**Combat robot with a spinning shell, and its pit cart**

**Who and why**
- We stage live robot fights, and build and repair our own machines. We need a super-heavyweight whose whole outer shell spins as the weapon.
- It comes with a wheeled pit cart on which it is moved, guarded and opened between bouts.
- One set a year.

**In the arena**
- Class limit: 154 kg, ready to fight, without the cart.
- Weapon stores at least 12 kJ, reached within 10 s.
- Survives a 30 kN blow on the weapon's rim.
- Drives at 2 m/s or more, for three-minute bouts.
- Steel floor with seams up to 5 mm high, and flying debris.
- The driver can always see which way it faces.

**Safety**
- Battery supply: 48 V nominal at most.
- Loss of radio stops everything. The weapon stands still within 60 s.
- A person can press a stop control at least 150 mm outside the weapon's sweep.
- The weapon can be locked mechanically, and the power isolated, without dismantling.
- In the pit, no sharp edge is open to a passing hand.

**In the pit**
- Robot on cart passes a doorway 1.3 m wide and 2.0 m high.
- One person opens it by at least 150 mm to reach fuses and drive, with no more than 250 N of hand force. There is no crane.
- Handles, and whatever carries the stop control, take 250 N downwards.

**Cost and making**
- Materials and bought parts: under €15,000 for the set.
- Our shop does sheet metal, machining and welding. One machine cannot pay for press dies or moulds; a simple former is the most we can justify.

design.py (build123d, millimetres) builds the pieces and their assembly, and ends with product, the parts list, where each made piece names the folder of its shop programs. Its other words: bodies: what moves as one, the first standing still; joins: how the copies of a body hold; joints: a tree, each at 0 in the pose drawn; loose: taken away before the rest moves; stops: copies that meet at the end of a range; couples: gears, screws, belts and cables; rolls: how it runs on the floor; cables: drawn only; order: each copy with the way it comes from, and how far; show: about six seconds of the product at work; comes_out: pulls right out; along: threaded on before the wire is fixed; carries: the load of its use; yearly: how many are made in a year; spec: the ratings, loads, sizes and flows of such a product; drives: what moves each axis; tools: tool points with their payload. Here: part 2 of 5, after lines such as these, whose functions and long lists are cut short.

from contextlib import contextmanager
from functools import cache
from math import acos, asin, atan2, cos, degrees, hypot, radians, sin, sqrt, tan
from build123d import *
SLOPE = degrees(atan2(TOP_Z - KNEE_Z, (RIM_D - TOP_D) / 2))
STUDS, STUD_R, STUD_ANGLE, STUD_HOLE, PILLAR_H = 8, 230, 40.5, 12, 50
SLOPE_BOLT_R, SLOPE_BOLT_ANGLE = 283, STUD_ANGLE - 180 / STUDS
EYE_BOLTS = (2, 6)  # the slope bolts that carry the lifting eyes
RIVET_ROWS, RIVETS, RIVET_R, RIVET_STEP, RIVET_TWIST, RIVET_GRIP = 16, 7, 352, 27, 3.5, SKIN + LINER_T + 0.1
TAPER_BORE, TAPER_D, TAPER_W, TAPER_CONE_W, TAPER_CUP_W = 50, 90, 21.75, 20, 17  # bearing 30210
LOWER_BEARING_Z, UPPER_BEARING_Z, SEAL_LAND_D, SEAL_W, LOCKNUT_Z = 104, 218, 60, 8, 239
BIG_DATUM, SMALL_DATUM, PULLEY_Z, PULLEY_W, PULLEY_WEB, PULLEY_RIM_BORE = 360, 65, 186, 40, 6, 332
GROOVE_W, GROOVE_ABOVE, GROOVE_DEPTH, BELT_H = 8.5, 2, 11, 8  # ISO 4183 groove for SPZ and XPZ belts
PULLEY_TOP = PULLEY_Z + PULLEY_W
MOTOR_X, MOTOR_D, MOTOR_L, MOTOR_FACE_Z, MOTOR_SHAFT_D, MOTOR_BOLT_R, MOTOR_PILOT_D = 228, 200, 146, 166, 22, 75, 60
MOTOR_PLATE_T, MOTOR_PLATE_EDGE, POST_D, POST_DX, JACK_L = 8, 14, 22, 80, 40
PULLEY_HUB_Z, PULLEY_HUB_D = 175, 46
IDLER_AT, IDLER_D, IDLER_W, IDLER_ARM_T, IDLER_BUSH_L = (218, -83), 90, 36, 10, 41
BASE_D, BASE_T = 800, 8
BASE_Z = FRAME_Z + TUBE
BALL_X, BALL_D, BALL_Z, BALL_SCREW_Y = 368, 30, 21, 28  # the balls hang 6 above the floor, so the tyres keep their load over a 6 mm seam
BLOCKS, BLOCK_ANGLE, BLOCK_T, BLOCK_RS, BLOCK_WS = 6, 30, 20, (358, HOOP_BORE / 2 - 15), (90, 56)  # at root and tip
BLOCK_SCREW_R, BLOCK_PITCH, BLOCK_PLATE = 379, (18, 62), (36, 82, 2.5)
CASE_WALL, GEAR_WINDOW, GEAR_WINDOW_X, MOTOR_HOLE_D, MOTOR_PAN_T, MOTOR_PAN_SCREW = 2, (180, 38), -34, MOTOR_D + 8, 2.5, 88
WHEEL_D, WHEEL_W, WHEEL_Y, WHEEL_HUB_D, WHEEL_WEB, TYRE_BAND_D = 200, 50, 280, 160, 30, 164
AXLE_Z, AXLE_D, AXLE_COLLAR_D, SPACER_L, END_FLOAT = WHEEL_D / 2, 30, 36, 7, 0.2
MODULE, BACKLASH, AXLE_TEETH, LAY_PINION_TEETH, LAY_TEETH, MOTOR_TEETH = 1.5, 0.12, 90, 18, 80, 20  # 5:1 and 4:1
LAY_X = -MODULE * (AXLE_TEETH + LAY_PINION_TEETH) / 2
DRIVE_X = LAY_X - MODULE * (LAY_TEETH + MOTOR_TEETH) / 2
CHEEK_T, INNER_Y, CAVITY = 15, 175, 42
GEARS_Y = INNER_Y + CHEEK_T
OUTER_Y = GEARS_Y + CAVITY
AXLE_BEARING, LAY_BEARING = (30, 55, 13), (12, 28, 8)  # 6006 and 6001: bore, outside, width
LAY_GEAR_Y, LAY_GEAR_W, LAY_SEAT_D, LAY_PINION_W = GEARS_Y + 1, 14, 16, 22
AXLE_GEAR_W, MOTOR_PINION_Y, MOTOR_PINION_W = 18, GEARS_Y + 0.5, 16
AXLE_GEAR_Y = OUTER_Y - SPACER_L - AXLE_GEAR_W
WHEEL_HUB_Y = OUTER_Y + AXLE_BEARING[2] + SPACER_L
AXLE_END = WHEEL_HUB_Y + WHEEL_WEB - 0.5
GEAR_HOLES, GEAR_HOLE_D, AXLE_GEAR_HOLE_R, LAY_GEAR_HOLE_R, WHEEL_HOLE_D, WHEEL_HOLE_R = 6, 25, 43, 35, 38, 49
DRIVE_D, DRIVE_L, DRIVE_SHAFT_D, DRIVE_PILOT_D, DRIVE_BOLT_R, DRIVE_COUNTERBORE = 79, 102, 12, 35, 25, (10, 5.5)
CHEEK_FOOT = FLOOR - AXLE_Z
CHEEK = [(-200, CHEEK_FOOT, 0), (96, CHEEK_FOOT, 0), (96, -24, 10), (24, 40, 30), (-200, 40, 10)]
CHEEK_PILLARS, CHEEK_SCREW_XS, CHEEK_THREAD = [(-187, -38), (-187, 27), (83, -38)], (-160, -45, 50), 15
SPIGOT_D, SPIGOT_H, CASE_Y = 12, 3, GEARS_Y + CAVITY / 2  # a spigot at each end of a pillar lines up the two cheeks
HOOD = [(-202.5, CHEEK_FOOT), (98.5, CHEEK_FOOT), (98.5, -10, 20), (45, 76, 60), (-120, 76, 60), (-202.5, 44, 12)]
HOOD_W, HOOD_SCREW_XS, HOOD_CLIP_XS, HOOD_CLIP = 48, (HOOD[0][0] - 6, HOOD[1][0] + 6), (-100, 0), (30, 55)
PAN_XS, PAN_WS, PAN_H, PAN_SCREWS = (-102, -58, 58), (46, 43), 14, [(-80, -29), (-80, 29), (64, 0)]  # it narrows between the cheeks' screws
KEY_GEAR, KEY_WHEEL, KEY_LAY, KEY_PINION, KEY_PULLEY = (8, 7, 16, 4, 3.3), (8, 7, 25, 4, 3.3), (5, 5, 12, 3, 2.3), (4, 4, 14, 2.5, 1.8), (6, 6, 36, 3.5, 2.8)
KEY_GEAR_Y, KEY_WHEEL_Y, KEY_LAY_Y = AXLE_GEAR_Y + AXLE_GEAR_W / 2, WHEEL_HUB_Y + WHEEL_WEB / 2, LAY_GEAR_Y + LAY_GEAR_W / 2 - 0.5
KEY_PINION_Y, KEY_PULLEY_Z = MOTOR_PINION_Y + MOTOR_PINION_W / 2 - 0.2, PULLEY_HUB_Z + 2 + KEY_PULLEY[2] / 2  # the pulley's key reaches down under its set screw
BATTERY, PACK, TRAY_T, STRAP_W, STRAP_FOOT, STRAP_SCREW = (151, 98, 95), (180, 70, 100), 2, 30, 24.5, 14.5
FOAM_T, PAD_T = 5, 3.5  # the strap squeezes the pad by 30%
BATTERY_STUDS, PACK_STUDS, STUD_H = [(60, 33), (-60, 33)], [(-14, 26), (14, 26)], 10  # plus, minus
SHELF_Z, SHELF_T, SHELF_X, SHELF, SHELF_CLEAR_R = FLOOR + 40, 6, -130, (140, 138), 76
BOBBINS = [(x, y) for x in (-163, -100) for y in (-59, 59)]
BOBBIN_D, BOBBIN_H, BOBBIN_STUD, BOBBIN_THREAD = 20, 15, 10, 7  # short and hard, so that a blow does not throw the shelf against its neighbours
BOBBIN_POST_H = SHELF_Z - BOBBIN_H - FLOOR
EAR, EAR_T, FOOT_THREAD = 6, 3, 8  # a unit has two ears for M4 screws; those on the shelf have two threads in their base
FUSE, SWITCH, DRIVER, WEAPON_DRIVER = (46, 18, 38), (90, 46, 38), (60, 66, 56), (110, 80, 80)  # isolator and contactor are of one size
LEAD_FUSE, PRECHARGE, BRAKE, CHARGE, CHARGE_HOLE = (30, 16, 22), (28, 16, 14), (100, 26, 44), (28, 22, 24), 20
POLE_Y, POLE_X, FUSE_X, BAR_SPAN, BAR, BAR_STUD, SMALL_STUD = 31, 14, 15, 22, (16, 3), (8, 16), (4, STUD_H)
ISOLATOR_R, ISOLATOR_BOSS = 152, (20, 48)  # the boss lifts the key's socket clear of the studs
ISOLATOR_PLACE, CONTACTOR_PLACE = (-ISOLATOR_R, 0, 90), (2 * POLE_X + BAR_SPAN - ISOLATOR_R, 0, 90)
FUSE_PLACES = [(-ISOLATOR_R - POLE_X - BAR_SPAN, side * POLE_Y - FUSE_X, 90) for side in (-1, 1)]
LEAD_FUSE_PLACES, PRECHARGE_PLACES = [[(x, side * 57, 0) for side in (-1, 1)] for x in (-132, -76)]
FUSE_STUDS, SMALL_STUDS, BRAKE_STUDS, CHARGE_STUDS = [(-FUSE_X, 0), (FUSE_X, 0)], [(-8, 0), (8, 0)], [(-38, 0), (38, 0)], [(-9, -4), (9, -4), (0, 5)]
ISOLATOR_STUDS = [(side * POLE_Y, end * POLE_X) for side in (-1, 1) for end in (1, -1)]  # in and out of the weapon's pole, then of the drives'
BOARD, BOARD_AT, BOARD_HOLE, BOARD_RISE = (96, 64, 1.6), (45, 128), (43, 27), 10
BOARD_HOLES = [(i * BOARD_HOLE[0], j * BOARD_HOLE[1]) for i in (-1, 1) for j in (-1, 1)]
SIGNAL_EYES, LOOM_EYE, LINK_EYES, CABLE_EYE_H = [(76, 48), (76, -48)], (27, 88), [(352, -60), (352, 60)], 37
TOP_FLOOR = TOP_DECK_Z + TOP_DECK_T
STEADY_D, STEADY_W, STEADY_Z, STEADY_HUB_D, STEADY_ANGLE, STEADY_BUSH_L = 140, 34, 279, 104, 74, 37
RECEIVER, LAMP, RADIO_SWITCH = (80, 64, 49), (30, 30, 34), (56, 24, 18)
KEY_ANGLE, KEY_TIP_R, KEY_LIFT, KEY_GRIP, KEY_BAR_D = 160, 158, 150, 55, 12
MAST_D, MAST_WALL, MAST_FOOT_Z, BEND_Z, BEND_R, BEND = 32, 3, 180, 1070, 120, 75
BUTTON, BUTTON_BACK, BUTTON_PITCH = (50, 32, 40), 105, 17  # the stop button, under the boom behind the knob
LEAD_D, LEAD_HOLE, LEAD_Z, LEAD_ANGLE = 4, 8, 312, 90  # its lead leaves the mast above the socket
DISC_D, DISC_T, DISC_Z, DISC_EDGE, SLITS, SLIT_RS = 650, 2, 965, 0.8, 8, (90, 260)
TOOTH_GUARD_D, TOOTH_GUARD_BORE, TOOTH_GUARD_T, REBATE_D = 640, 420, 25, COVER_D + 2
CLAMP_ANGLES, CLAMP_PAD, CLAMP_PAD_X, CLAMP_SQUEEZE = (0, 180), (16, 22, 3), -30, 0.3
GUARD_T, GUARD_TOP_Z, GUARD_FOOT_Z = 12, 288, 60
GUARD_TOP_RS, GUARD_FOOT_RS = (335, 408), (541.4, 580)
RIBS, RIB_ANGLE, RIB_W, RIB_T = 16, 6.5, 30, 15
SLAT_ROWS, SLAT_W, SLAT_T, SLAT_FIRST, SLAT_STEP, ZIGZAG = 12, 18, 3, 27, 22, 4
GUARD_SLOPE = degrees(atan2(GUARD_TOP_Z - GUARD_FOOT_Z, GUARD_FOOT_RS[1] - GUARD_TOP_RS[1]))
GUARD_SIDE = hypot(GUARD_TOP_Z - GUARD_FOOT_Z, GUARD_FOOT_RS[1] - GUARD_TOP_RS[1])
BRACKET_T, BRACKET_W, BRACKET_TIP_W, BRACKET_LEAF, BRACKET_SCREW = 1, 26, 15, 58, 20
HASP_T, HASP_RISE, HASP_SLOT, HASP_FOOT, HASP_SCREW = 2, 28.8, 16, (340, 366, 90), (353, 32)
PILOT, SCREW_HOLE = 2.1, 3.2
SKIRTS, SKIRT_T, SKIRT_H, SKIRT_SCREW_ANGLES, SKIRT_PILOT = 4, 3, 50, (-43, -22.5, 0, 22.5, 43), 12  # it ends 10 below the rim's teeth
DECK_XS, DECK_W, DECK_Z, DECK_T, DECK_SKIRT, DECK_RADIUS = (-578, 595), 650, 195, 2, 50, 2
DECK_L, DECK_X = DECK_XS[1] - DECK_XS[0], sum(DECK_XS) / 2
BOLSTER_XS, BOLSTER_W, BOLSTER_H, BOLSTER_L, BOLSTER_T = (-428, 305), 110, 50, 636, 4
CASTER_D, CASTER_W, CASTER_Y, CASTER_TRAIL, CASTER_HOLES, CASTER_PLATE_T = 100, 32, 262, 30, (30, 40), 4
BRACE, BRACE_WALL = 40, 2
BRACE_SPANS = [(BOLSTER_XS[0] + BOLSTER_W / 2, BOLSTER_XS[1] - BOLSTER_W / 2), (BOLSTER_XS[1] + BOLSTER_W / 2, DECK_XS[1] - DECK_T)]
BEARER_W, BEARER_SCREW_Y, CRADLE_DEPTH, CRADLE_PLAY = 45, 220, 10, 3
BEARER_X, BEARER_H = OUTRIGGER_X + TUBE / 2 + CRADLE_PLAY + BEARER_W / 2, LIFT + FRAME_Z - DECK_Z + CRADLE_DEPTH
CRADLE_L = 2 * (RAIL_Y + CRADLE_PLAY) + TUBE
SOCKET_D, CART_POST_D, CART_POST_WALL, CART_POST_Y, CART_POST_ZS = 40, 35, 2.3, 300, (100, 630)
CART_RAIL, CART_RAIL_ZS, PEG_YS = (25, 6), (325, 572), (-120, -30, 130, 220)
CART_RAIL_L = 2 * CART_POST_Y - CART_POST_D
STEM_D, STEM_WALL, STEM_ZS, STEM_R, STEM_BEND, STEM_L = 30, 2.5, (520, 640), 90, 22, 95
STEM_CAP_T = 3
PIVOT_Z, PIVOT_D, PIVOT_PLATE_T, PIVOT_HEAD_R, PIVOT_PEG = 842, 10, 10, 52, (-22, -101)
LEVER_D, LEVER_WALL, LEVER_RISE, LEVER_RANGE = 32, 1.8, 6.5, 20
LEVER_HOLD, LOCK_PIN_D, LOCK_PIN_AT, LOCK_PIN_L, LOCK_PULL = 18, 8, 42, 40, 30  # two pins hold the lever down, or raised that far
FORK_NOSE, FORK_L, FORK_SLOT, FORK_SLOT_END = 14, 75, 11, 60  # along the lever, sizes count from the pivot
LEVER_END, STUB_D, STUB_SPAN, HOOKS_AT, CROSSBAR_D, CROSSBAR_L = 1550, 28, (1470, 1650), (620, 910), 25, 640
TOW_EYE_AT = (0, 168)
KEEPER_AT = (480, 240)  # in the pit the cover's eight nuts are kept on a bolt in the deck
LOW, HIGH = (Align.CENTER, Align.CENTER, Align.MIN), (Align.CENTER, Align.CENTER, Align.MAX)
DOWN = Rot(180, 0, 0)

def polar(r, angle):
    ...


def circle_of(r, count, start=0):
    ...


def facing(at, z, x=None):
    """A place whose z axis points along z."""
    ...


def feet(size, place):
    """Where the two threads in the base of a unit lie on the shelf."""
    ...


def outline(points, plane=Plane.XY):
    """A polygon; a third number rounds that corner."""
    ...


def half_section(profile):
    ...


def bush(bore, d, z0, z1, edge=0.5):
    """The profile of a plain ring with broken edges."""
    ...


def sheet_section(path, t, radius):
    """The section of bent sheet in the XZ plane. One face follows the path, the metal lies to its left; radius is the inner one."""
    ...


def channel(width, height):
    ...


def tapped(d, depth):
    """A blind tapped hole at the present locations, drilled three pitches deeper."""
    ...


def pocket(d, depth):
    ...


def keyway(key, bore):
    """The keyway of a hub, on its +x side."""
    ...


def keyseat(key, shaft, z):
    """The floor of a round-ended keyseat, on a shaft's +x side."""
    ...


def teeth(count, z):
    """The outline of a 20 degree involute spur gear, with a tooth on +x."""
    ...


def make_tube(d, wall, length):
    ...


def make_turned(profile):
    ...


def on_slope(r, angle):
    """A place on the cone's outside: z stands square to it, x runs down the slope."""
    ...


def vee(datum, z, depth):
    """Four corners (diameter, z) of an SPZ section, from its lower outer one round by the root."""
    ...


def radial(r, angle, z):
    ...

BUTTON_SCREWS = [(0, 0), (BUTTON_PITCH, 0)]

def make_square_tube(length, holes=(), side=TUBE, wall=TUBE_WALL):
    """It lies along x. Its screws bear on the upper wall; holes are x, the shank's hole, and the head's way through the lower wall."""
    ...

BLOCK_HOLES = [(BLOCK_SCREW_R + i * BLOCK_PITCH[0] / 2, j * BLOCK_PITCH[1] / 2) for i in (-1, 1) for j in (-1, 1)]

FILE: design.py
BLOCK = [(r, side * w / 2, radius) for side in (-1, 1) for r, w, radius in
         ((BLOCK_RS[0], BLOCK_WS[0], 4), (BASE_D / 2 + 20, BLOCK_WS[0], 40), (BLOCK_RS[1], BLOCK_WS[1], 12))[::-side]]


def make_guard_block():
    """It lies flat under the base plate, in line with the rim hoop, and takes a blow end on."""
    with BuildPart() as part:
        extrude(outline(BLOCK), BLOCK_T, dir=(0, 0, 1))
        with Locations(BLOCK_HOLES):
            Hole(4.25)
    return part.part


def make_block_plate():
    """Spreads the four screws' load over a guard block's root."""
    with BuildPart() as part:
        with BuildSketch():
            RectangleRounded(*BLOCK_PLATE[:2], 4)
        extrude(amount=BLOCK_PLATE[2])
        with GridLocations(*BLOCK_PITCH, 2, 2):
            Hole(4.25)
    return part.part


def tray_path(size):
    return channel(size[1] + 1 + 2 * TRAY_T, 22)


def strap_path(size):
    a, top = size[0] / 2 + 0.5, size[2] + PAD_T
    return [(-size[0] / 2 - STRAP_FOOT, 0), (-a, 0), (-a, top), (a, top), (a, 0), (size[0] / 2 + STRAP_FOOT, 0)]


def make_tray(size):
    """Its length runs along y; its tabs lie under the strap's feet."""
    with BuildPart() as part:
        extrude(sheet_section(tray_path(size), TRAY_T, TRAY_T), size[0] / 2, both=True)
        Box(STRAP_W, size[0] + 2 * STRAP_FOOT, TRAY_T, align=LOW)
        with GridLocations(0, size[0] + 2 * STRAP_SCREW, 1, 2):
            Hole(3.3)
    return part.part


def make_strap(size):
    with BuildPart() as part:
        extrude(sheet_section(strap_path(size), TRAY_T, TRAY_T), STRAP_W / 2, both=True)
        with GridLocations(size[0] + 2 * STRAP_SCREW, 0, 2, 1):
            Hole(3.3)
    return part.part


def make_pad(size):
    with BuildPart() as part:
        with BuildSketch():
            RectangleRounded(size[0] - 6, size[1] - 8, 5)
        extrude(amount=FOAM_T)
    return part.part


def make_battery_tray():
    return make_tray(BATTERY)


def make_battery_strap():
    return make_strap(BATTERY)


def make_battery_pad():
    return make_pad(BATTERY)


def make_pack_tray():
    return make_tray(PACK)


def make_pack_strap():
    return make_strap(PACK)


def make_pack_pad():
    return make_pad(PACK)


SHELF_UNITS = [("Weapon fuse", FUSE, FUSE_PLACES[:1]), ("Drive fuse", FUSE, FUSE_PLACES[1:]), ("Isolator", SWITCH, [ISOLATOR_PLACE]), ("Contactor", SWITCH, [CONTACTOR_PLACE]),
               ("Lead fuse", LEAD_FUSE, LEAD_FUSE_PLACES), ("Precharge resistor", PRECHARGE, PRECHARGE_PLACES)]
SHELF_M4 = [p for _, size, places in SHELF_UNITS for place in places for p in feet(size, place)]
BAR_PLACES = [(end * (POLE_X + BAR_SPAN / 2) - ISOLATOR_R, side * POLE_Y) for side in (-1, 1) for end in (-1, 1)]


def make_switch_shelf():
    with BuildPart() as part:
        with BuildSketch():
            RectangleRounded(*SHELF, 6)
            with Locations((-SHELF_X, 0)):
                Circle(SHELF_CLEAR_R, mode=Mode.SUBTRACT)
        extrude(amount=SHELF_T)
        with Locations([(x - SHELF_X, y) for x, y in BOBBINS]):
            Hole(3.3)
        with Locations([(x - SHELF_X, y) for x, y in SHELF_M4]):
            Hole(2.25)
    return part.part


def make_bus_bar():
    """Joins a fuse to the isolator, or the isolator to the contactor."""
    with BuildPart() as part:
        with BuildSketch():
            SlotCenterToCenter(BAR_SPAN, BAR[0])
        extrude(amount=BAR[1])
        with GridLocations(BAR_SPAN, 0, 2, 1):
            Hole(4.25)
    return part.part


def make_control_board():
    with BuildPart() as part:
        with BuildSketch():
            Rectangle(*BOARD[:2])
        extrude(amount=BOARD[2])
        with Locations(BOARD_HOLES):
            Hole(1.6)
    return part.part


# ================================================================ Wheel drives (z runs outward along the axle)

CHEEK_SEATS = [(0, AXLE_BEARING[1] + 0.02, AXLE_BEARING[2], 48), (LAY_X, LAY_BEARING[1] + 0.01, LAY_BEARING[2], 24)]  # x, H7 seat up to a shoulder, its depth, the hole behind it
DRIVE_BOLTS = [(DRIVE_X + x, y) for x, y in circle_of(DRIVE_BOLT_R, 4)[1:]]  # the three that the lay gear leaves free


def make_cheek(inner):
    """A gearbox side plate of the left drive; the face toward the gears is z = 0. The pinion passes the motor's pilot hole, and its screws pass the outer cheek."""
    inward = Location() if inner else DOWN
    with BuildPart() as part:
        extrude(outline(CHEEK), CHEEK_T, dir=(0, 0, -1 if inner else 1))
        for x, d, depth, hole in CHEEK_SEATS:
            with Locations(Pos(x, 0) * inward):
                CounterBoreHole(hole / 2, d / 2, depth)
                Cone(d / 2 - 0.5, d / 2 + 0.5, 1, align=HIGH, mode=Mode.SUBTRACT)
        with Locations([Pos(x, y) * inward for x, y in CHEEK_PILLARS]):
            CounterBoreHole(4 if inner else 4.25, SPIGOT_D / 2, SPIGOT_H + 0.5)
        if inner:
            with Locations((DRIVE_X, 0)):
                Hole(DRIVE_PILOT_D / 2)
            with Locations(DRIVE_BOLTS):
                CounterBoreHole(2.75, DRIVE_COUNTERBORE[0] / 2, DRIVE_COUNTERBORE[1])
        else:
            with Locations(DRIVE_BOLTS):
                Hole(DRIVE_COUNTERBORE[0] / 2)
        with Locations([facing((x, CHEEK_FOOT, CHEEK_T / 2 * (-1 if inner else 1)), (0, -1, 0)) for x in CHEEK_SCREW_XS]):
            tapped(8, CHEEK_THREAD)
    return part.part


def make_left_inner_cheek():
    return make_cheek(True)


def make_left_outer_cheek():
    return make_cheek(False)


def make_right_inner_cheek():
    return mirror(make_cheek(True), Plane.XZ)


def make_right_outer_cheek():
    return mirror(make_cheek(False), Plane.XZ)


def make_gear_hood():
    """About the axle, midway between the cheeks, whose edges it follows. Its clips hold the battery link."""
    side = outline(HOOD, Plane.XZ)
    with BuildPart() as part:
        extrude(side, HOOD_W / 2, both=True)
        with Locations([facing((x, j * HOOD_CLIP[0], HOOD_CLIP[1]), (1, 0, 0)) for x in HOOD_CLIP_XS for j in (-1, 1)]):
            Cylinder(8, 10)
            Cylinder(5.25, 10, mode=Mode.SUBTRACT)
        with Locations([(x, j * HOOD_CLIP[0], HOOD_CLIP[1]) for x in HOOD_CLIP_XS for j in (-1, 1)]):
            Box(10, 8, 10, align=LOW, mode=Mode.SUBTRACT)
        with BuildSketch(Plane.XY.offset(CHEEK_FOOT)):
            with Locations((sum(HOOD_SCREW_XS) / 2, 0)):
                SlotCenterToCenter(HOOD_SCREW_XS[1] - HOOD_SCREW_XS[0], 14)
        extrude(amount=EAR_T)
        open_below = outline([(x, y - 10 * (y == CHEEK_FOOT), *r) for x, y, *r in HOOD], Plane.XZ)
        extrude(offset(open_below, -CASE_WALL, mode=Mode.PRIVATE), HOOD_W / 2 - CASE_WALL, both=True, mode=Mode.SUBTRACT)
        cheek = outline([(x, y - 10 * (y == CHEEK_FOOT), r) for x, y, r in CHEEK], Plane.XZ)
        extrude(offset(cheek, 0.5, mode=Mode.PRIVATE), HOOD_W, both=True, mode=Mode.SUBTRACT)
        with Locations([(x, 0, CHEEK_FOOT) for x in HOOD_SCREW_XS]):
            Hole(2.25, 5)
    return part.part


def make_gear_pan():
    """Closes the gears' window in the base plate, up to the outrigger, and keeps their grease; it hangs under z = 0."""
    plan = outline([(x, side * w / 2, 0 if x == PAN_XS[1] else 4) for side in (-1, 1) for x, w in
                    ((PAN_XS[0], PAN_WS[0]), (PAN_XS[1], PAN_WS[0]), (PAN_XS[1], PAN_WS[1]), (PAN_XS[2], PAN_WS[1]))[::-side]])
    with BuildPart() as part:
        extrude(plan, PAN_H, dir=(0, 0, -1))
        with BuildSketch():
            with Locations(PAN_SCREWS):
                RectangleRounded(16, 16, 2)
        extrude(amount=-EAR_T)
        extrude(offset(plan, -CASE_WALL, kind=Kind.INTERSECTION, mode=Mode.PRIVATE), PAN_H - CASE_WALL, dir=(0, 0, -1), mode=Mode.SUBTRACT)
        with Locations(PAN_SCREWS):
            Hole(2.25)
    return part.part


GEARBOX_PILLAR = [(8.5, -SPIGOT_H, 0.3), (SPIGOT_D - 0.02, -SPIGOT_H, 0.5), (SPIGOT_D - 0.02, 0), (18, 0, 0.5), (18, CAVITY, 0.5), (SPIGOT_D - 0.02, CAVITY),
                  (SPIGOT_D - 0.02, CAVITY + SPIGOT_H, 0.5), (8.5, CAVITY + SPIGOT_H, 0.3)]
AXLE_SPACER = bush(AXLE_D + 0.1, AXLE_COLLAR_D, 0, SPACER_L, 0.3)
AXLE_START, AXLE_THREAD = GEARS_Y - AXLE_BEARING[2], 22
AXLE_JOURNAL, LAY_JOURNAL = AXLE_D + 0.01, LAY_BEARING[0] + 0.01  # k5, ground
AXLE = [(0, AXLE_START), (AXLE_JOURNAL, AXLE_START, 1), (AXLE_JOURNAL, GEARS_Y + END_FLOAT), (AXLE_COLLAR_D, GEARS_Y + END_FLOAT, 0.3), (AXLE_COLLAR_D, AXLE_GEAR_Y, 0.3),
        (AXLE_JOURNAL, AXLE_GEAR_Y), (AXLE_JOURNAL, WHEEL_HUB_Y - SPACER_L), (AXLE_D - 0.03, WHEEL_HUB_Y - SPACER_L + 2), (AXLE_D - 0.03, AXLE_END, 1), (0, AXLE_END)]
WHEEL_HUB = [(AXLE_D, WHEEL_HUB_Y, 0.5), (TYRE_BAND_D, WHEEL_HUB_Y, 0.5), (TYRE_BAND_D, WHEEL_Y - WHEEL_W / 2, 0.3), (WHEEL_HUB_D, WHEEL_Y - WHEEL_W / 2),
             (WHEEL_HUB_D, WHEEL_Y + WHEEL_W / 2, 1), (WHEEL_HUB_D - 14, WHEEL_Y + WHEEL_W / 2, 0.5), (WHEEL_HUB_D - 14, WHEEL_HUB_Y + WHEEL_WEB), (AXLE_D, WHEEL_HUB_Y + WHEEL_WEB, 0.5)]
LAY_PINION_Y, LAY_TIP_D = LAY_GEAR_Y + LAY_GEAR_W, MODULE * (LAY_PINION_TEETH + 2)
LAYSHAFT = [(0, GEARS_Y - LAY_BEARING[2]), (LAY_JOURNAL, GEARS_Y - LAY_BEARING[2], 0.5), (LAY_JOURNAL, GEARS_Y), (LAY_SEAT_D + 0.02, GEARS_Y, 0.3), (LAY_SEAT_D + 0.02, LAY_PINION_Y),
            (LAY_TIP_D, LAY_PINION_Y), (LAY_TIP_D, LAY_PINION_Y + LAY_PINION_W), (LAY_SEAT_D, LAY_PINION_Y + LAY_PINION_W), (LAY_SEAT_D, OUTER_Y - END_FLOAT, 0.3),
            (LAY_JOURNAL, OUTER_Y - END_FLOAT), (LAY_JOURNAL, OUTER_Y + LAY_BEARING[2], 0.5), (0, OUTER_Y + LAY_BEARING[2])]
AXLE_GEAR = (AXLE_TEETH, AXLE_GEAR_W, AXLE_D, KEY_GEAR, AXLE_GEAR_HOLE_R)  # teeth, width, bore, key, circle of the lightening holes
LAY_GEAR = (LAY_TEETH, LAY_GEAR_W, LAY_SEAT_D, KEY_LAY, LAY_GEAR_HOLE_R)
MOTOR_PINION = (MOTOR_TEETH, MOTOR_PINION_W, DRIVE_SHAFT_D, KEY_PINION, None)


def make_gearbox_pillar():
    return make_turned(GEARBOX_PILLAR)


def make_axle_spacer():
    return make_turned(AXLE_SPACER)


def make_axle():
    with BuildPart() as part:
        revolve(half_section(AXLE), Axis.Z)
        for key, y in ((KEY_GEAR, KEY_GEAR_Y), (KEY_WHEEL, KEY_WHEEL_Y)):
            extrude(keyseat(key, AXLE_D, y), key[1], mode=Mode.SUBTRACT)
        with Locations((0, 0, AXLE_END)):
            tapped(10, AXLE_THREAD)
    return part.part


def make_wheel_hub():
    """The tyre's steel band is pressed over a knurl, up to the shoulder."""
    with BuildPart() as part:
        revolve(half_section(WHEEL_HUB), Axis.Z)
        keyway(KEY_WHEEL, AXLE_D)
        with PolarLocations(WHEEL_HOLE_R, GEAR_HOLES, 180 / GEAR_HOLES):
            Hole(WHEEL_HOLE_D / 2, 2 * WHEEL_Y)
    return part.part


def make_gear(count, width, bore, key, hole_r):
    with BuildPart() as part:
        extrude(teeth(count, 0), width, dir=(0, 0, 1))
        with Locations(DOWN, Pos(0, 0, width)):
            CounterSinkHole(bore / 2, bore / 2 + 0.5, width, 90)
        keyway(key, bore)
        if hole_r:
            with PolarLocations(hole_r, GEAR_HOLES, 180 / GEAR_HOLES):
                Hole(GEAR_HOLE_D / 2)
    return part.part


def make_axle_gear():
    return make_gear(*AXLE_GEAR)


def make_lay_gear():
    return make_gear(*LAY_GEAR)


def make_motor_pinion():
    return make_gear(*MOTOR_PINION)


def make_layshaft():
    """The second stage's pinion is cut on it."""
    with BuildPart() as part:
        revolve(half_section([(min(p[0], LAY_SEAT_D + 0.02), *p[1:]) for p in LAYSHAFT if p[0] < LAY_TIP_D]), Axis.Z)
        extrude(teeth(LAY_PINION_TEETH, LAY_PINION_Y), LAY_PINION_W, dir=(0, 0, 1))
        extrude(keyseat(KEY_LAY, LAY_SEAT_D, KEY_LAY_Y), KEY_LAY[1], mode=Mode.SUBTRACT)
    return part.part


# ================================================================ Lattice guard

RIB_FRAME = Pos(GUARD_TOP_RS[1], 0, GUARD_TOP_Z) * Rot(0, GUARD_SLOPE, 0)  # on the slats' outside, at the top ring's edge: x runs down the rib
RIB_SCREWS = [(SLAT_FIRST + SLAT_STEP * row, ZIGZAG * (-1) ** row * (1 < row < SLAT_ROWS - 2)) for row in range(SLAT_ROWS)]
RIB_SPAN = (GUARD_T / sin(radians(GUARD_SLOPE)), GUARD_SIDE)  # where the rings' faces cross the slats' outside
RIB_MITRE = 90 - GUARD_SLOPE
BAY = 360 / RIBS
TOP_SCREW_R, FOOT_SCREW_R = GUARD_TOP_RS[1] - BRACKET_SCREW, GUARD_FOOT_RS[1] - BRACKET_SCREW
HASP_TURNS = [Rot(0, 0, SLOPE_BOLT_ANGLE + 360 * k / STUDS) for k in EYE_BOLTS]
HASP_SCREWS = [turn * Pos(HASP_SCREW[0], side * HASP_SCREW[1]) for turn in HASP_TURNS for side in (-1, 1)]
TOP_RING_HOLES = circle_of(TOP_SCREW_R, RIBS, RIB_ANGLE) + [(p.position.X, p.position.Y) for p in HASP_SCREWS]
FOOT_RING_HOLES = circle_of(FOOT_SCREW_R, RIBS, RIB_ANGLE)
SKIRT_TURNS = [Rot(0, 0, RIB_ANGLE + BAY / 2 + 360 * k / SKIRTS) for k in range(SKIRTS)]  # the strips meet midway between two ribs
SKIRT_SCREWS = [radial(GUARD_FOOT_RS[1], angle, -GUARD_T / 2) for angle in SKIRT_SCREW_ANGLES]  # on the foot ring's edge, under its top


def make_guard_ring(radii, holes):
    with BuildPart() as part:
        Cylinder(radii[1], GUARD_T, align=HIGH)
        Hole(radii[0])
        with Locations(holes):
            Hole(PILOT / 2)
    return part.part


def make_guard_top_ring():
    return make_guard_ring(GUARD_TOP_RS, TOP_RING_HOLES)


def make_guard_foot_ring():
    with BuildPart() as part:
        add(make_guard_ring(GUARD_FOOT_RS, FOOT_RING_HOLES))
        with Locations([turn * place for turn in SKIRT_TURNS for place in SKIRT_SCREWS]):
            pocket(PILOT, SKIRT_PILOT)
    return part.part


def make_guard_skirt():
    """A strip bent round a quarter of the foot ring, to hide the rim's teeth from the side. It is notched for the foot brackets."""
    r, half = GUARD_FOOT_RS[1], 180 / SKIRTS - 0.1
    out = r + SKIRT_T
    with BuildPart() as part:
        with BuildSketch():
            with BuildLine():
                ThreePointArc(polar(r, -half), (r, 0), polar(r, half))
                Line(polar(r, half), polar(out, half))
                ThreePointArc(polar(out, half), (out, 0), polar(out, -half))
                Line(polar(out, -half), polar(r, -half))
            make_face()
        extrude(amount=-SKIRT_H)
        with Locations([Rot(0, 0, BAY * (k - 1.5)) * Pos(r, 0, -GUARD_T - BRACKET_T - 1) for k in range(RIBS // SKIRTS)]):
            Box(20, BRACKET_W + 4, 30, align=LOW, mode=Mode.SUBTRACT)
        with Locations([place * Pos(0, 0, SKIRT_T + 1) for place in SKIRT_SCREWS]):
            pocket(SCREW_HOLE, 10)
    return part.part


def make_guard_rib():
    """Its ends are cut level, to stand between the rings."""
    corner = lambda x, depth: (x - depth * tan(radians(RIB_MITRE)), -depth)
    side = [corner(RIB_SPAN[0], SLAT_T), corner(RIB_SPAN[1], SLAT_T), corner(RIB_SPAN[1], SLAT_T + RIB_T), corner(RIB_SPAN[0], SLAT_T + RIB_T)]
    with BuildPart() as part:
        extrude(outline(side, Plane.XZ), RIB_W / 2, both=True)
        with Locations(RIB_SCREWS):
            Hole(PILOT / 2)
    return part.part


@cache
def slat_layout(row):
    """A slat lies flat on two ribs and bows between them: its place in the bay about +x, the path of its inside, and its radius."""
    rib = Rot(0, 0, BAY / 2) * RIB_FRAME
    lean = asin(sin(radians(GUARD_SLOPE)) * sin(radians(BAY / 2)))
    normal, seat = rib.z_axis.direction, (rib * Pos(RIB_SCREWS[row][0], 0, -SLAT_T)).position
    outward, reach = Vector(normal.X, 0, normal.Z).normalized(), seat.Y / cos(lean)
    crown = Vector(seat.X, 0, seat.Z) + outward * reach * sin(lean)
    x, z = polar(reach + RIB_W / 2, -degrees(lean))
    return facing(crown, outward, (0, 1, 0)), [(-x, z), (0, 0), (x, z)], round((reach - RIB_W / 2 - 3) / tan(lean), -1) - 10


def make_slat(row):
    place, path, radius = slat_layout(row)
    with BuildPart() as part:
        extrude(sheet_section(path, SLAT_T, radius), SLAT_W / 2, both=True)
        with Locations([place.inverse() * Rot(0, 0, side * BAY / 2) * RIB_FRAME * Pos(*RIB_SCREWS[row]) for side in (-1, 1)]):
            Hole(SCREW_HOLE / 2, 2 * SLAT_T)
    return part.part


# A bracket's origin is its corner. One leaf lies on a ring, the other on the two end slats of a rib.
TOP_BRACKET_PATH = [(-0.75 * BRACKET_LEAF, 0), (0.5, 0), tuple(a + b for a, b in zip((0.5, 0), polar(BRACKET_LEAF, -GUARD_SLOPE)))]
FOOT_BRACKET_PATH = [polar(BRACKET_LEAF + 16, 180 - GUARD_SLOPE), (0, 0), (-0.75 * BRACKET_LEAF, 0)]
TOP_BRACKET_AT = Pos(GUARD_TOP_RS[1], 0, GUARD_TOP_Z)
FOOT_BRACKET_AT = Pos(GUARD_FOOT_RS[1] + GUARD_T / tan(radians(GUARD_SLOPE)), 0, GUARD_FOOT_Z - GUARD_T)


def make_bracket(path, at, ring_screw, rows):
    """Both leaves taper, like those of a strap hinge."""
    with BuildPart() as part:
        extrude(sheet_section(path, BRACKET_T, BRACKET_T), BRACKET_W / 2, both=True)
        for end in (path[0], path[2]):
            leaf = Vector(end[0] - path[1][0], 0, end[1] - path[1][1])
            plane = Plane(origin=(path[1][0], 0, path[1][1]), x_dir=leaf, z_dir=leaf.cross(Vector(0, 1, 0)))
            for side in (-1, 1):
                wedge = [(8, side * BRACKET_W / 2), (leaf.length, side * BRACKET_TIP_W / 2), (leaf.length, side * BRACKET_W / 2)]
                extrude(outline(wedge, plane), 2 * BRACKET_T, both=True, mode=Mode.SUBTRACT)
        with Locations([at.inverse() * place for place in (ring_screw, *[RIB_FRAME * Pos(*RIB_SCREWS[row]) for row in rows])]):
            Hole(SCREW_HOLE / 2, 3 * BRACKET_T)
    return part.part


def make_top_bracket():
    return make_bracket(TOP_BRACKET_PATH, TOP_BRACKET_AT, Pos(TOP_SCREW_R, 0, GUARD_TOP_Z), (0, 1))


def make_foot_bracket():
    return make_bracket(FOOT_BRACKET_PATH, FOOT_BRACKET_AT, Pos(FOOT_SCREW_R, 0, GUARD_FOOT_Z - GUARD_T), (-2, -1))


HASP_EYE = on_slope(SLOPE_BOLT_R, 0) * Pos(0, 0, HASP_RISE)
HASP_TIP = (HASP_EYE * Pos(-15, 0)).position
HASP_PATH = [(HASP_TIP.X, HASP_TIP.Z), (HASP_TIP.X + (HASP_TIP.Z - GUARD_TOP_Z) / tan(radians(SLOPE)), GUARD_TOP_Z), (HASP_FOOT[1], GUARD_TOP_Z)]


def make_hasp():
    """Ties the guard's top ring to a lifting eye's bolt. With the eye off, the leaning bolt runs out along the slot as the guard is lifted."""
    with BuildPart() as part:
        extrude(sheet_section(HASP_PATH, HASP_T, HASP_T), 15, both=True)
        with BuildSketch(Plane.XY.offset(GUARD_TOP_Z)):
            with Locations((sum(HASP_FOOT[:2]) / 2, 0)):
                RectangleRounded(HASP_FOOT[1] - HASP_FOOT[0], HASP_FOOT[2], 4)
        extrude(amount=HASP_T)
        with BuildSketch(Plane(HASP_EYE)):
            with Locations((HASP_SLOT / 2, 0)):
                SlotCenterToCenter(HASP_SLOT, 11)
        extrude(amount=HASP_T + 1, both=True, mode=Mode.SUBTRACT)
        with Locations([(HASP_SCREW[0], side * HASP_SCREW[1], GUARD_TOP_Z) for side in (-1, 1)]):
            Hole(SCREW_HOLE / 2, 5)
    return part.part


# ================================================================ Cart and lifting lever

BEARER_SCREWS = [(i * BEARER_X, j * BEARER_SCREW_Y) for i in (-1, 1) for j in (-1, 1)]
DECK_NOTCH = DECK_T + DECK_RADIUS + 1.5  # corner relief
CASTER_SCREWS = [(i * CASTER_HOLES[0], side * CASTER_Y + j * CASTER_HOLES[1]) for side in (-1, 1) for i in (-1, 1) for j in (-1, 1)]
BEARER_PILOT = (3.4, 34)


def deck_path(span):
    a = span / 2 - DECK_T
    return [(-a, -DECK_SKIRT), (-a, -DECK_T), (a, -DECK_T), (a, -DECK_SKIRT)]


def make_cart_deck():
    with BuildPart() as part:
        extrude(sheet_section(deck_path(DECK_L), DECK_T, DECK_RADIUS), DECK_W / 2 - DECK_NOTCH, both=True)
        extrude(sheet_section(deck_path(DECK_W), DECK_T, DECK_RADIUS).rotate(Axis.Z, 90), DECK_L / 2 - DECK_NOTCH, both=True)
        with Locations([(x - DECK_X, y) for x, y in BEARER_SCREWS]):
            Hole(2.75)
        with Locations((KEEPER_AT[0] - DECK_X, KEEPER_AT[1])):
            Hole(5.25)
        with Locations(facing((-DECK_L / 2, TOW_EYE_AT[0], TOW_EYE_AT[1] - DECK_Z), (-1, 0, 0))):
            Hole(4.5, 5)
    return part.part


def make_bolster():
    with BuildPart() as part:
        extrude(sheet_section(channel(BOLSTER_W, BOLSTER_H), BOLSTER_T, BOLSTER_T + 1), BOLSTER_L / 2, both=True)
        with Locations(CASTER_SCREWS):
            Hole(4.5)
    return part.part


STRINGER_L, BRACE_L = (end - start - 0.2 for start, end in BRACE_SPANS)


def make_deck_stringer():
    return make_square_tube(STRINGER_L, side=BRACE, wall=BRACE_WALL)


def make_socket_brace():
    """Takes the lever's moment from a post's socket into the bolster."""
    return make_square_tube(BRACE_L, side=BRACE, wall=BRACE_WALL)


def make_bearer():
    """Keeps the robot's wheels off the deck. The frame's rails lie in its notch and the outriggers beside its ends, so the robot can neither slide nor turn."""
    with BuildPart() as part:
        Box(BEARER_W, DECK_W, BEARER_H, align=LOW)
        with Locations((0, 0, BEARER_H)):
            Box(BEARER_W, CRADLE_L, CRADLE_DEPTH, align=HIGH, mode=Mode.SUBTRACT)
        with Locations([Pos(0, side * BEARER_SCREW_Y) * DOWN for side in (-1, 1)]):
            pocket(*BEARER_PILOT)
        with Locations([(0, side * BEARER_SCREW_Y, BEARER_PILOT[1]) for side in (-1, 1)]):
            Cone(BEARER_PILOT[0] / 2, 0, 0.3 * BEARER_PILOT[0], align=LOW, mode=Mode.SUBTRACT)
    return part.part


def make_post_socket():
    return make_tube(SOCKET_D, CART_POST_WALL, DECK_SKIRT)


def make_cart_post():
    return make_tube(CART_POST_D, CART_POST_WALL, CART_POST_ZS[1] - CART_POST_ZS[0])


def make_cart_rail(pegs=()):
    with BuildPart() as part:
        Box(CART_RAIL[1], CART_RAIL_L, CART_RAIL[0])
        for y in pegs:
            with Locations(facing((0, y, 0), (1, 0, 0))):
                Hole(3)
    return part.part


def make_lower_rail():
    return make_cart_rail()


def make_tool_rail():
    return make_cart_rail(PEG_YS)


def make_post_stem():
    with BuildPart() as part:
        with BuildLine(Plane.XZ):
            upright = Line((0, STEM_ZS[0]), (0, STEM_ZS[1]))
            bend = JernArc(upright @ 1, upright % 1, STEM_R, -STEM_BEND)
            PolarLine(bend @ 1, STEM_L, 90 - STEM_BEND)
        with BuildSketch(Plane.XY.offset(STEM_ZS[0])):
            Circle(STEM_D / 2)
            Circle(STEM_D / 2 - STEM_WALL, mode=Mode.SUBTRACT)
        sweep()
    return part.part


STEM_END = Pos(STEM_R, 0, STEM_ZS[1]) * Rot(0, STEM_BEND, 0) * Pos(-STEM_R, 0, STEM_L)


def make_stem_cap():
    with BuildPart() as part:
        Cylinder(STEM_D / 2 - STEM_WALL - 0.2, STEM_CAP_T, align=LOW)
    return part.part

LOCK_PIN_HOLES = [polar(LOCK_PIN_AT, 180 - LEVER_RISE - lift) for lift in (0, LEVER_HOLD)]


def make_pivot_plate():
    """About the pivot. Its lower edge is welded along the stem and over its cap; the lever's fork rests on its ledge."""
    stem = Pos(STEM_R, STEM_ZS[1] - PIVOT_Z) * Rot(0, 0, -STEM_BEND) * Pos(-STEM_R, 0)
    lever = Rot(0, 0, -LEVER_RISE)
    at = lambda place, x, y: tuple((place * Pos(x, y)).position)[:2]
    body = [at(lever, 0, -LEVER_D / 2), (*at(lever, -FORK_L, -LEVER_D / 2), 2), (-66, -104, 40), (*at(stem, -STEM_D / 2, 4), 2),
            at(stem, -STEM_D / 2, STEM_L), (*at(stem, STEM_D / 2, STEM_L), 2), polar(PIVOT_HEAD_R, 3)]
    with BuildPart() as part:
        extrude(outline(body), PIVOT_PLATE_T / 2, both=True)
        Cylinder(PIVOT_HEAD_R, PIVOT_PLATE_T)
        Hole(PIVOT_D / 2 + 0.1)
        with Locations(LOCK_PIN_HOLES):
            Hole(LOCK_PIN_D / 2 + 0.1)
        with Locations(PIVOT_PEG):
            Hole(3)
    return part.part


FORK = [(0, -FORK_NOSE), (LEVER_D, -FORK_NOSE, 2), (LEVER_D, FORK_L, 0.5), (STUB_D, FORK_L), (STUB_D, FORK_L + 50, 1), (0, FORK_L + 50)]


def make_lever_fork():
    with BuildPart() as part:
        revolve(half_section(FORK), Axis.Z)
        with BuildSketch(Plane.YZ):
            SlotOverall(2 * FORK_SLOT_END, FORK_SLOT, rotation=90)
        extrude(amount=LEVER_D, both=True, mode=Mode.SUBTRACT)
        with Locations(radial(0, 90, 0)):
            Hole(PIVOT_D / 2 + 0.05, LEVER_D)
        with Locations(radial(0, 90, LOCK_PIN_AT)):
            Hole(LOCK_PIN_D / 2 + 0.05, LEVER_D)
    return part.part


def make_lever_tube():
    with BuildPart() as part:
        add(make_tube(LEVER_D, LEVER_WALL, LEVER_END - FORK_L))
        with Locations([radial(0, 0, s - FORK_L) for s in HOOKS_AT]):
            Hole(4.25, LEVER_D)
    return part.part


def make_lever_stub():
    return make_tube(STUB_D, LEVER_WALL, STUB_SPAN[1] - STUB_SPAN[0])


def make_crossbar():
    return make_tube(CROSSBAR_D, LEVER_WALL, CROSSBAR_L)


# ================================================================ Bought parts

CAP_HEAD = {3: (5.5, 3, 2.5), 4: (7, 4, 3), 5: (8.5, 5, 4), 6: (10, 6, 5), 8: (13, 8, 6), 10: (16, 10, 8)}  # diameter, height, key
BUTTON_HEAD = {6: (10.5, 3.3, 4), 8: (14, 4.4, 5), 10: (17.5, 5.5, 6)}
HEXAGON = {4: (7, 2.8, 3.2, 5), 8: (13, 5.3, 6.8, 9.2), 10: (16, 6.4, 8.4, 11.4), 12: (18, 7.5, 10.8, 14.4)}  # across flats; heights of head, nut and locknut


def hexagon(flats, z=0):
    with BuildSketch(Plane.XY.offset(z)) as sketch:
        RegularPolygon(flats / 2, 6, major_radius=False)
    return sketch.sketch


def shank(d, length):
    return [(0, -length), (d - 1.2, -length), (d, 0.6 - length), (d, 0)]


def make_cap_screw(d, length):
    head, high, key = CAP_HEAD[d]
    with BuildPart() as part:
        revolve(half_section([*shank(d, length), (head, 0), (head, high, high / 10), (0, high)]), Axis.Z)
        extrude(hexagon(key, 0.45 * high), high, mode=Mode.SUBTRACT)
    return part.part


def make_button_screw(d, length):
    head, high, key = BUTTON_HEAD[d]
    with BuildPart() as part:
        revolve(half_section([*shank(d, length), (head, 0), (head, 0.15 * high), (0.85 * head, 0.55 * high), (1.25 * key, high), (0, high)]), Axis.Z)
        extrude(hexagon(key, 0.4 * high), high, mode=Mode.SUBTRACT)
    return part.part


def make_bolt(d, length):
    with BuildPart() as part:
        revolve(half_section([*shank(d, length), (0, 0)]), Axis.Z)
        extrude(hexagon(HEXAGON[d][0]), HEXAGON[d][1])
    return part.part


def make_set_screw(d, length):
    with BuildPart() as part:
        revolve(half_section([*shank(d, length), (0, 0)]), Axis.Z)
        extrude(hexagon(d / 2), -d / 2, mode=Mode.SUBTRACT)
    return part.part


def make_pan_screw(d, length):
    return make_turned([(0, -length), (0.2 * d, -length), (d, 0.8 * d - length), (d, 0), (1.9 * d, 0), (1.9 * d, 0.48 * d), (1.25 * d, 0.83 * d), (0.8 * d, 0.83 * d), (0, 0.35 * d)])


def make_nut(d, locking=False, height=None):
    flats, _, plain, locked = HEXAGON[d]
    with BuildPart() as part:
        extrude(hexagon(flats), height or plain)
        if locking:
            Cylinder(0.46 * flats, locked, align=LOW)
        Hole(d / 2)
    return part.part


def make_weld_nut():
    with BuildPart() as part:
        extrude(hexagon(14), 6.5)
        Hole(4)
    return part.part


def make_ring(bore, d, t):
    return make_turned([(bore, 0), (d, 0), (d, t), (bore, t)])


def make_rivet():
    with BuildPart() as part:
        with BuildSketch(Plane.XZ):
            with BuildLine():
                RadiusArc((0, 3), (4.35, 0), 4.65)
                Polyline((4.35, 0), (2.5, 0), (2.5, -RIVET_GRIP), (4.35, -RIVET_GRIP))
                RadiusArc((4.35, -RIVET_GRIP), (0, -RIVET_GRIP - 3), 4.65)
                Line((0, -RIVET_GRIP - 3), (0, 3))
            make_face()
        revolve(axis=Axis.Z)
    return part.part


def make_key(key):
    """Lies on its keyseat's floor, z = 0, with its length along x."""
    with BuildPart() as part:
        with BuildSketch():
            SlotOverall(key[2], key[0])
        extrude(amount=key[1])
    return part.part


def make_race(bearing, outer):
    bore, d, width = bearing
    split = bore + 0.32 * (d - bore)
    return make_turned(bush(split + 0.1, d, 0, width, 0.3) if outer else bush(bore, split, 0, width, 0.3))


def make_taper_cone():
    return make_turned([(TAPER_BORE, 0, 1), (68, 0), (68, 2), (83, TAPER_W - TAPER_CUP_W), (74, TAPER_CONE_W), (TAPER_BORE, TAPER_CONE_W, 1)])


def make_taper_cup():
    return make_turned([(83.1, TAPER_W - TAPER_CUP_W), (TAPER_D, TAPER_W - TAPER_CUP_W, 0.5), (TAPER_D, TAPER_W, 1), (73.1, TAPER_W)])


def make_lip_seal():
    return make_turned([(SEAL_LAND_D + 2, 0), (TAPER_D + 0.3, 0), (TAPER_D + 0.3, SEAL_W, 0.5), (TAPER_D - 5, SEAL_W), (TAPER_D - 5, 2), (SEAL_LAND_D + 7, 2), (SEAL_LAND_D + 6, SEAL_W - 1),
                        (SEAL_LAND_D + 2, SEAL_W - 1), (SEAL_LAND_D - 0.3, SEAL_W - 2.5), (SEAL_LAND_D + 2, 3)])


def make_bearing_nut():
    with BuildPart() as part:
        revolve(half_section([(TAPER_BORE, 0), (61, 0), (70, 2.5), (70, 11, 0.5), (TAPER_BORE, 11)]), Axis.Z)
        with PolarLocations(35, 4):
            Box(5, 6, 30, mode=Mode.SUBTRACT)
    return part.part


def make_belt():
    big, small, back = BIG_DATUM / 2, SMALL_DATUM / 2, IDLER_D / 2 + GROOVE_ABOVE
    motor, idler = Vector(MOTOR_X, 0), Vector(IDLER_AT)
    heading = lambda v: degrees(atan2(v.Y, v.X))
    tight = degrees(acos((big - small) / MOTOR_X))
    leave = heading(idler - motor) + degrees(acos((small + back) / (idler - motor).length))  # 128 degrees of wrap on the motor's pulley
    meet = heading(idler) - degrees(acos((big + back) / idler.length))
    on_small, on_idler = lambda angle: motor + Vector(polar(small, angle)), lambda angle: idler - Vector(polar(back, angle))
    with BuildPart() as part:
        with BuildLine() as path:
            ThreePointArc((-big, 0), polar(big, 120), polar(big, tight))
            Line(polar(big, tight), on_small(tight))
            ThreePointArc(on_small(tight), on_small(0), on_small(leave))
            Line(on_small(leave), on_idler(leave))
            ThreePointArc(on_idler(leave), on_idler((leave + meet) / 2), on_idler(meet))
            Line(on_idler(meet), polar(big, meet))
            ThreePointArc(polar(big, meet), polar(big, -120), (-big, 0))
        sweep(outline([(-d / 2, z) for d, z in vee(BIG_DATUM, 0, BELT_H)], Plane.XZ), path.line)
    return part.part


IDLER_Z = MOTOR_FACE_Z + MOTOR_PLATE_T + IDLER_ARM_T
IDLER_RISE = PULLEY_Z + (PULLEY_W - IDLER_W) / 2 - IDLER_Z


def make_idler_bush():
    low, high = IDLER_RISE - 0.2, IDLER_RISE + IDLER_W - 3.8
    return make_turned([(10.1, 0), (34, 0), (34, low), (20, low), (20, high), (24, high), (24, IDLER_BUSH_L), (10.1, IDLER_BUSH_L)])


def make_idler_roller():
    return make_turned([(20.2, 0), (IDLER_D, 0, 1), (IDLER_D, IDLER_W, 1), (IDLER_D - 10, IDLER_W), (IDLER_D - 14, 12), (52, 12), (48, IDLER_W - 4), (20.2, IDLER_W - 4)])


MOTOR_STUDS = [radial(MOTOR_D / 2 + 14, angle, -28) for angle in (200, 222)]
DRIVE_STUDS = [radial(DRIVE_D / 2 + 10, 0, z) for z in (-72, -46)]


def make_weapon_motor():
    """Its mounting face is z = 0."""
    with BuildPart() as part:
        revolve(half_section([(0, -MOTOR_L), (120, -MOTOR_L, 4), (120, 26 - MOTOR_L), (MOTOR_D, 26 - MOTOR_L, 8), (MOTOR_D, 0, 6), (MOTOR_PILOT_D, 0), (MOTOR_PILOT_D, 4, 0.5), (0, 4)]), Axis.Z)
        with Locations((0, 0, -70)):
            with PolarLocations(MOTOR_D / 2, 24):
                Box(10, 10, 44, mode=Mode.SUBTRACT)  # vents
        with Locations(MOTOR_STUDS):
            Cylinder(4, 16, align=HIGH)
        with Locations((0, 0, 4)):
            pocket(25.2, 104)
        with PolarLocations(MOTOR_BOLT_R, 4, 45):
            pocket(10, 18)
    return part.part


def make_weapon_rotor():
    seat = PULLEY_HUB_Z - MOTOR_FACE_Z
    with BuildPart() as part:
        revolve(half_section([(0, -100), (25, -100), (25, seat), (MOTOR_SHAFT_D, seat), (MOTOR_SHAFT_D, PULLEY_TOP - MOTOR_FACE_Z - 1, 1), (0, PULLEY_TOP - MOTOR_FACE_Z - 1)]), Axis.Z)
        extrude(keyseat(KEY_PULLEY, MOTOR_SHAFT_D, KEY_PULLEY_Z - MOTOR_FACE_Z), KEY_PULLEY[1], mode=Mode.SUBTRACT)
    return part.part


def make_drive_motor():
    with BuildPart() as part:
        revolve(half_section([(0, -DRIVE_L), (DRIVE_D, -DRIVE_L, 3), (DRIVE_D, 0, 1), (DRIVE_PILOT_D - 0.05, 0), (DRIVE_PILOT_D - 0.05, 3, 0.5), (0, 3)]), Axis.Z)
        with Locations(DRIVE_STUDS):
            Cylinder(3, 12, align=HIGH)
        with Locations((0, 0, 3)):
            pocket(15.2, 83)
        with PolarLocations(DRIVE_BOLT_R, 4):
            pocket(5, 14)
    return part.part


DRIVE_SHAFT_END = MOTOR_PINION_Y + MOTOR_PINION_W - INNER_Y - 0.4


def make_drive_rotor():
    seat = MOTOR_PINION_Y - INNER_Y
    with BuildPart() as part:
        revolve(half_section([(0, -80), (15, -80), (15, seat), (DRIVE_SHAFT_D, seat), (DRIVE_SHAFT_D, DRIVE_SHAFT_END, 0.3), (0, DRIVE_SHAFT_END)]), Axis.Z)
        extrude(keyseat(KEY_PINION, DRIVE_SHAFT_D, KEY_PINION_Y - INNER_Y), KEY_PINION[1], mode=Mode.SUBTRACT)
        with Locations((0, 0, DRIVE_SHAFT_END)):
            pocket(5, 14)
    return part.part


def make_tyre(bore, d, width, edge):
    with BuildPart() as part:
        revolve(outline([(bore / 2, -width / 2), (d / 2, -width / 2, edge), (d / 2, width / 2, edge), (bore / 2, width / 2)], Plane.XZ), Axis.Z)
    return part.part


def make_ball_housing():
    """Hangs under z = 0."""
    with BuildPart() as part:
        with BuildSketch():
            SlotOverall(2 * BALL_SCREW_Y + 14, 44, rotation=90)
        extrude(amount=-4)
        Cylinder(20, BASE_Z - BALL_Z + 7, align=HIGH)
        with Locations((0, 0, BALL_Z - BASE_Z)):
            Sphere(BALL_D / 2 + 0.1, mode=Mode.SUBTRACT)
        with GridLocations(0, 2 * BALL_SCREW_Y, 1, 2):
            Hole(2.75)
    return part.part


def make_ball():
    with BuildPart() as part:
        Sphere(BALL_D / 2)
    return part.part


def make_battery(size, studs):
    with BuildPart() as part:
        Box(*size, align=LOW)
        fillet(part.edges(), 3)
        with Locations([(x, y, size[2]) for x, y in studs]):
            Cylinder(4, STUD_H, align=LOW)
    return part.part


def make_unit(size, studs=(), sockets=(), fins=0, key=False, stud=(8, STUD_H), eared=True):
    """An electrical unit with two ears or two threads in its base, terminal studs on top, and keyed sockets (angle, height) in its sides."""
    length, width, height = size
    with BuildPart() as part:
        Box(*size, align=LOW)
        fillet(part.edges().filter_by(Axis.Z), 3)
        if eared:
            with BuildSketch():
                SlotOverall(length + 4 * EAR, 14)
            extrude(amount=EAR_T)
            with GridLocations(length + 2 * EAR, 0, 2, 1):
                Hole(2.25)
        else:
            with Locations([Pos(x, y) * DOWN for x, y in feet(size, (0, 0, 0))]):
                pocket(4, FOOT_THREAD)
        for x, y in studs:
            with Locations((x, y, height)):
                Cylinder(stud[0] / 2, stud[1], align=LOW)
        for angle, z in sockets:
            with Locations(socket_place(size, angle, z)):
                Box(12, 7, 5, align=HIGH)
        with Locations((0, 0, height)):
            if fins:
                with GridLocations(0, 6, 1, fins):
                    Box(length, 3, 24, mode=Mode.SUBTRACT)
            if key:
                pocket(12, 5)
                Cylinder(4.1, 12, align=HIGH, mode=Mode.SUBTRACT)
    return part.part


def make_isolator():
    top = SWITCH[2] + ISOLATOR_BOSS[1]
    with BuildPart() as part:
        add(make_unit(SWITCH, ISOLATOR_STUDS, stud=BAR_STUD, eared=False))
        with Locations((0, 0, top)):
            Cylinder(ISOLATOR_BOSS[0] / 2, ISOLATOR_BOSS[1], align=HIGH)
            Cone(4, 8, 4, align=HIGH, mode=Mode.SUBTRACT)
        extrude(hexagon(8.2, top), -12, mode=Mode.SUBTRACT)
    return part.part


def make_charge_socket():
    """Its mouth looks down through the base plate."""
    with BuildPart() as part:
        add(make_unit(CHARGE, CHARGE_STUDS, stud=SMALL_STUD))
        Cylinder(CHARGE_HOLE / 2 - 0.3, BASE_T, align=HIGH)
        with Locations([Pos(x, y, -BASE_T) * DOWN for x, y in circle_of(5, 3)]):
            pocket(4, 14)
    return part.part


def make_stop_button():
    """About the boom's axis, which lies along x in its saddle. A nose takes its lead through the tube's wall."""
    r = MAST_D / 2
    with BuildPart() as part:
        with BuildSketch(Plane.XY.offset(BUTTON[2])):
            RectangleRounded(*BUTTON[:2], 5)
        extrude(amount=r / 2 - BUTTON[2])
        Cylinder(r, BUTTON[0], rotation=(0, 90, 0), mode=Mode.SUBTRACT)
        revolve(half_section([(0, BUTTON[2]), (20, BUTTON[2]), (20, BUTTON[2] + 6), (32, BUTTON[2] + 6), (32, BUTTON[2] + 14, 4), (0, BUTTON[2] + 14)]), Axis.Z)
        with Locations(Pos(-BUTTON_PITCH, 0, r - MAST_WALL) * DOWN):
            Cylinder(LEAD_HOLE / 2 - 0.1, MAST_WALL + 1, align=HIGH)
            pocket(LEAD_D + 0.5, 10)
        with Locations([Pos(x, y) * DOWN for x, y in BUTTON_SCREWS]):
            pocket(4, r + 10)
    return part.part


def socket_place(size, angle, z):
    return facing((*polar(size[angle % 180 != 0] / 2 + 4, angle), z), (*polar(1, angle), 0), (*polar(1, angle + 90), 0))


def make_lamp():
    with BuildPart() as part:
        Cylinder(LAMP[0] / 2, LAMP[2], align=LOW)
        fillet(part.edges().sort_by(Axis.Z)[-1], 5)
        with BuildSketch():
            SlotOverall(LAMP[0] + 4 * EAR, 14)
        extrude(amount=EAR_T)
        with GridLocations(LAMP[0] + 2 * EAR, 0, 2, 1):
            Hole(2.25)
    return part.part


def make_bobbin():
    with BuildPart() as part:
        Cylinder(BOBBIN_D / 2, BOBBIN_H, align=LOW)
        Cylinder(3, BOBBIN_STUD, align=HIGH)
        with Locations((0, 0, BOBBIN_H)):
            pocket(6, BOBBIN_THREAD)
    return part.part


def make_bobbin_post():
    with BuildPart() as part:
        extrude(hexagon(10), BOBBIN_POST_H)
        Hole(3)
    return part.part


def make_board_post():
    with BuildPart() as part:
        extrude(hexagon(5.5), BOARD_RISE)
        Cylinder(1.5, 6, align=HIGH)
        with Locations((0, 0, BOARD_RISE)):
            pocket(3, 7)
    return part.part


def make_cable_eye():
    """A nylon stand-off whose eye snaps open."""
    with BuildPart() as part:
        Cylinder(3.5, CABLE_EYE_H - 7.5, align=LOW)
        Cylinder(2, 6, align=HIGH)
        with Locations(facing((0, 0, CABLE_EYE_H), (0, 1, 0))):
            Cylinder(9, 5)
            Hole(6.5, 5)
    return part.part


def make_tube_plug(size, wall, square=False):
    """Rubber, 3% over the bore; it lies flush, under z = 0."""
    across = 1.03 * (size - 2 * wall)
    with BuildPart() as part:
        with BuildSketch():
            RectangleRounded(across, across, wall + 0.3) if square else Circle(across / 2)
        extrude(amount=-8)
        chamfer(part.faces().sort_by(Axis.Z)[0].edges(), 1)
    return part.part


def make_steady_hub():
    h = STEADY_W / 2
    return make_turned([(20.2, -h + 3), (STEADY_HUB_D, -h), (STEADY_HUB_D, h), (STEADY_HUB_D - 8, h), (STEADY_HUB_D - 20, h - 12), (44, h - 12), (36, h - 10), (20.2, h - 10)])


def make_steady_bush():
    low = STEADY_Z - TOP_FLOOR + 2.8
    return make_turned([(10.1, 0), (24, 0), (24, low), (20, low), (20, low + 21.4), (24, low + 21.4), (24, STEADY_BUSH_L), (10.1, STEADY_BUSH_L)])


def make_eye(d, nut):
    """A lifting eye nut, or a shouldered eye bolt."""
    with BuildPart() as part:
        with Locations(Pos(0, 0, 2.5 * d + 2) * Rot(90, 0, 90)):
            Torus(1.75 * d, 0.45 * d)
        Cone(1.25 * d, d, 1.2 * d, align=LOW)
        if nut:
            Cylinder(d / 2, 2 * d, align=LOW, mode=Mode.SUBTRACT)
        else:
            Cylinder(d / 2, 2 * d, align=HIGH)
    return part.part


def make_hook():
    """Its shoulder is z = 0; its M8 shank points to -z."""
    with BuildPart() as part:
        with BuildLine(Plane.XZ):
            stem = Line((0, 0), (0, 10))
            neck = JernArc(stem @ 1, stem % 1, 10, 55)
            JernArc(neck @ 1, neck % 1, 14, -265)
        with BuildSketch():
            Circle(3.5)
        sweep()
        Cylinder(6, 3, align=LOW)
        Cylinder(4, LEVER_D + 11, align=HIGH)
    return part.part


CLAMP_GAP = DISC_T + TOOTH_GUARD_T - 2 * CLAMP_SQUEEZE


def make_clamp_pad():
    with BuildPart() as part:
        Box(*CLAMP_PAD, align=LOW)
    return part.part


def make_spring_clamp():
    """About the middle of the edge that it grips; its jaws reach in along -x."""
    h = CLAMP_GAP / 2 + CLAMP_PAD[2]
    arm = [(26, 0), (20, h, 8), (-16, h + 7, 8), (-22, h), (-38, h), (-36, h + 10, 6), (4, h + 20, 25), (46, 20, 20), (108, 33, 3), (110, 24, 3), (56, 9, 12), (46, 0)]
    with BuildPart() as part:
        extrude(outline(arm + [(p[0], -p[1], *p[2:]) for p in arm[-2:0:-1]], Plane.XZ), 11, both=True)
        with Locations(facing((36, 0, 0), (0, 1, 0))):
            Cylinder(7, 25)
    return part.part


def make_key_blade(key):
    """Its tip is z = 0."""
    with BuildPart() as part:
        extrude(hexagon(8), key[0] - KEY_GRIP)
    return part.part


def make_key_handle(key):
    with BuildPart() as part:
        with Locations((0, 0, key[0])):
            Cylinder(5.5, KEY_GRIP, align=HIGH)
        with Locations(radial(0, 0, key[0])):
            Cylinder(KEY_BAR_D / 2, key[1])
    return part.part


PIN_L, PIN_HOLE_AT, COTTER_R = 40, 35.5, 9
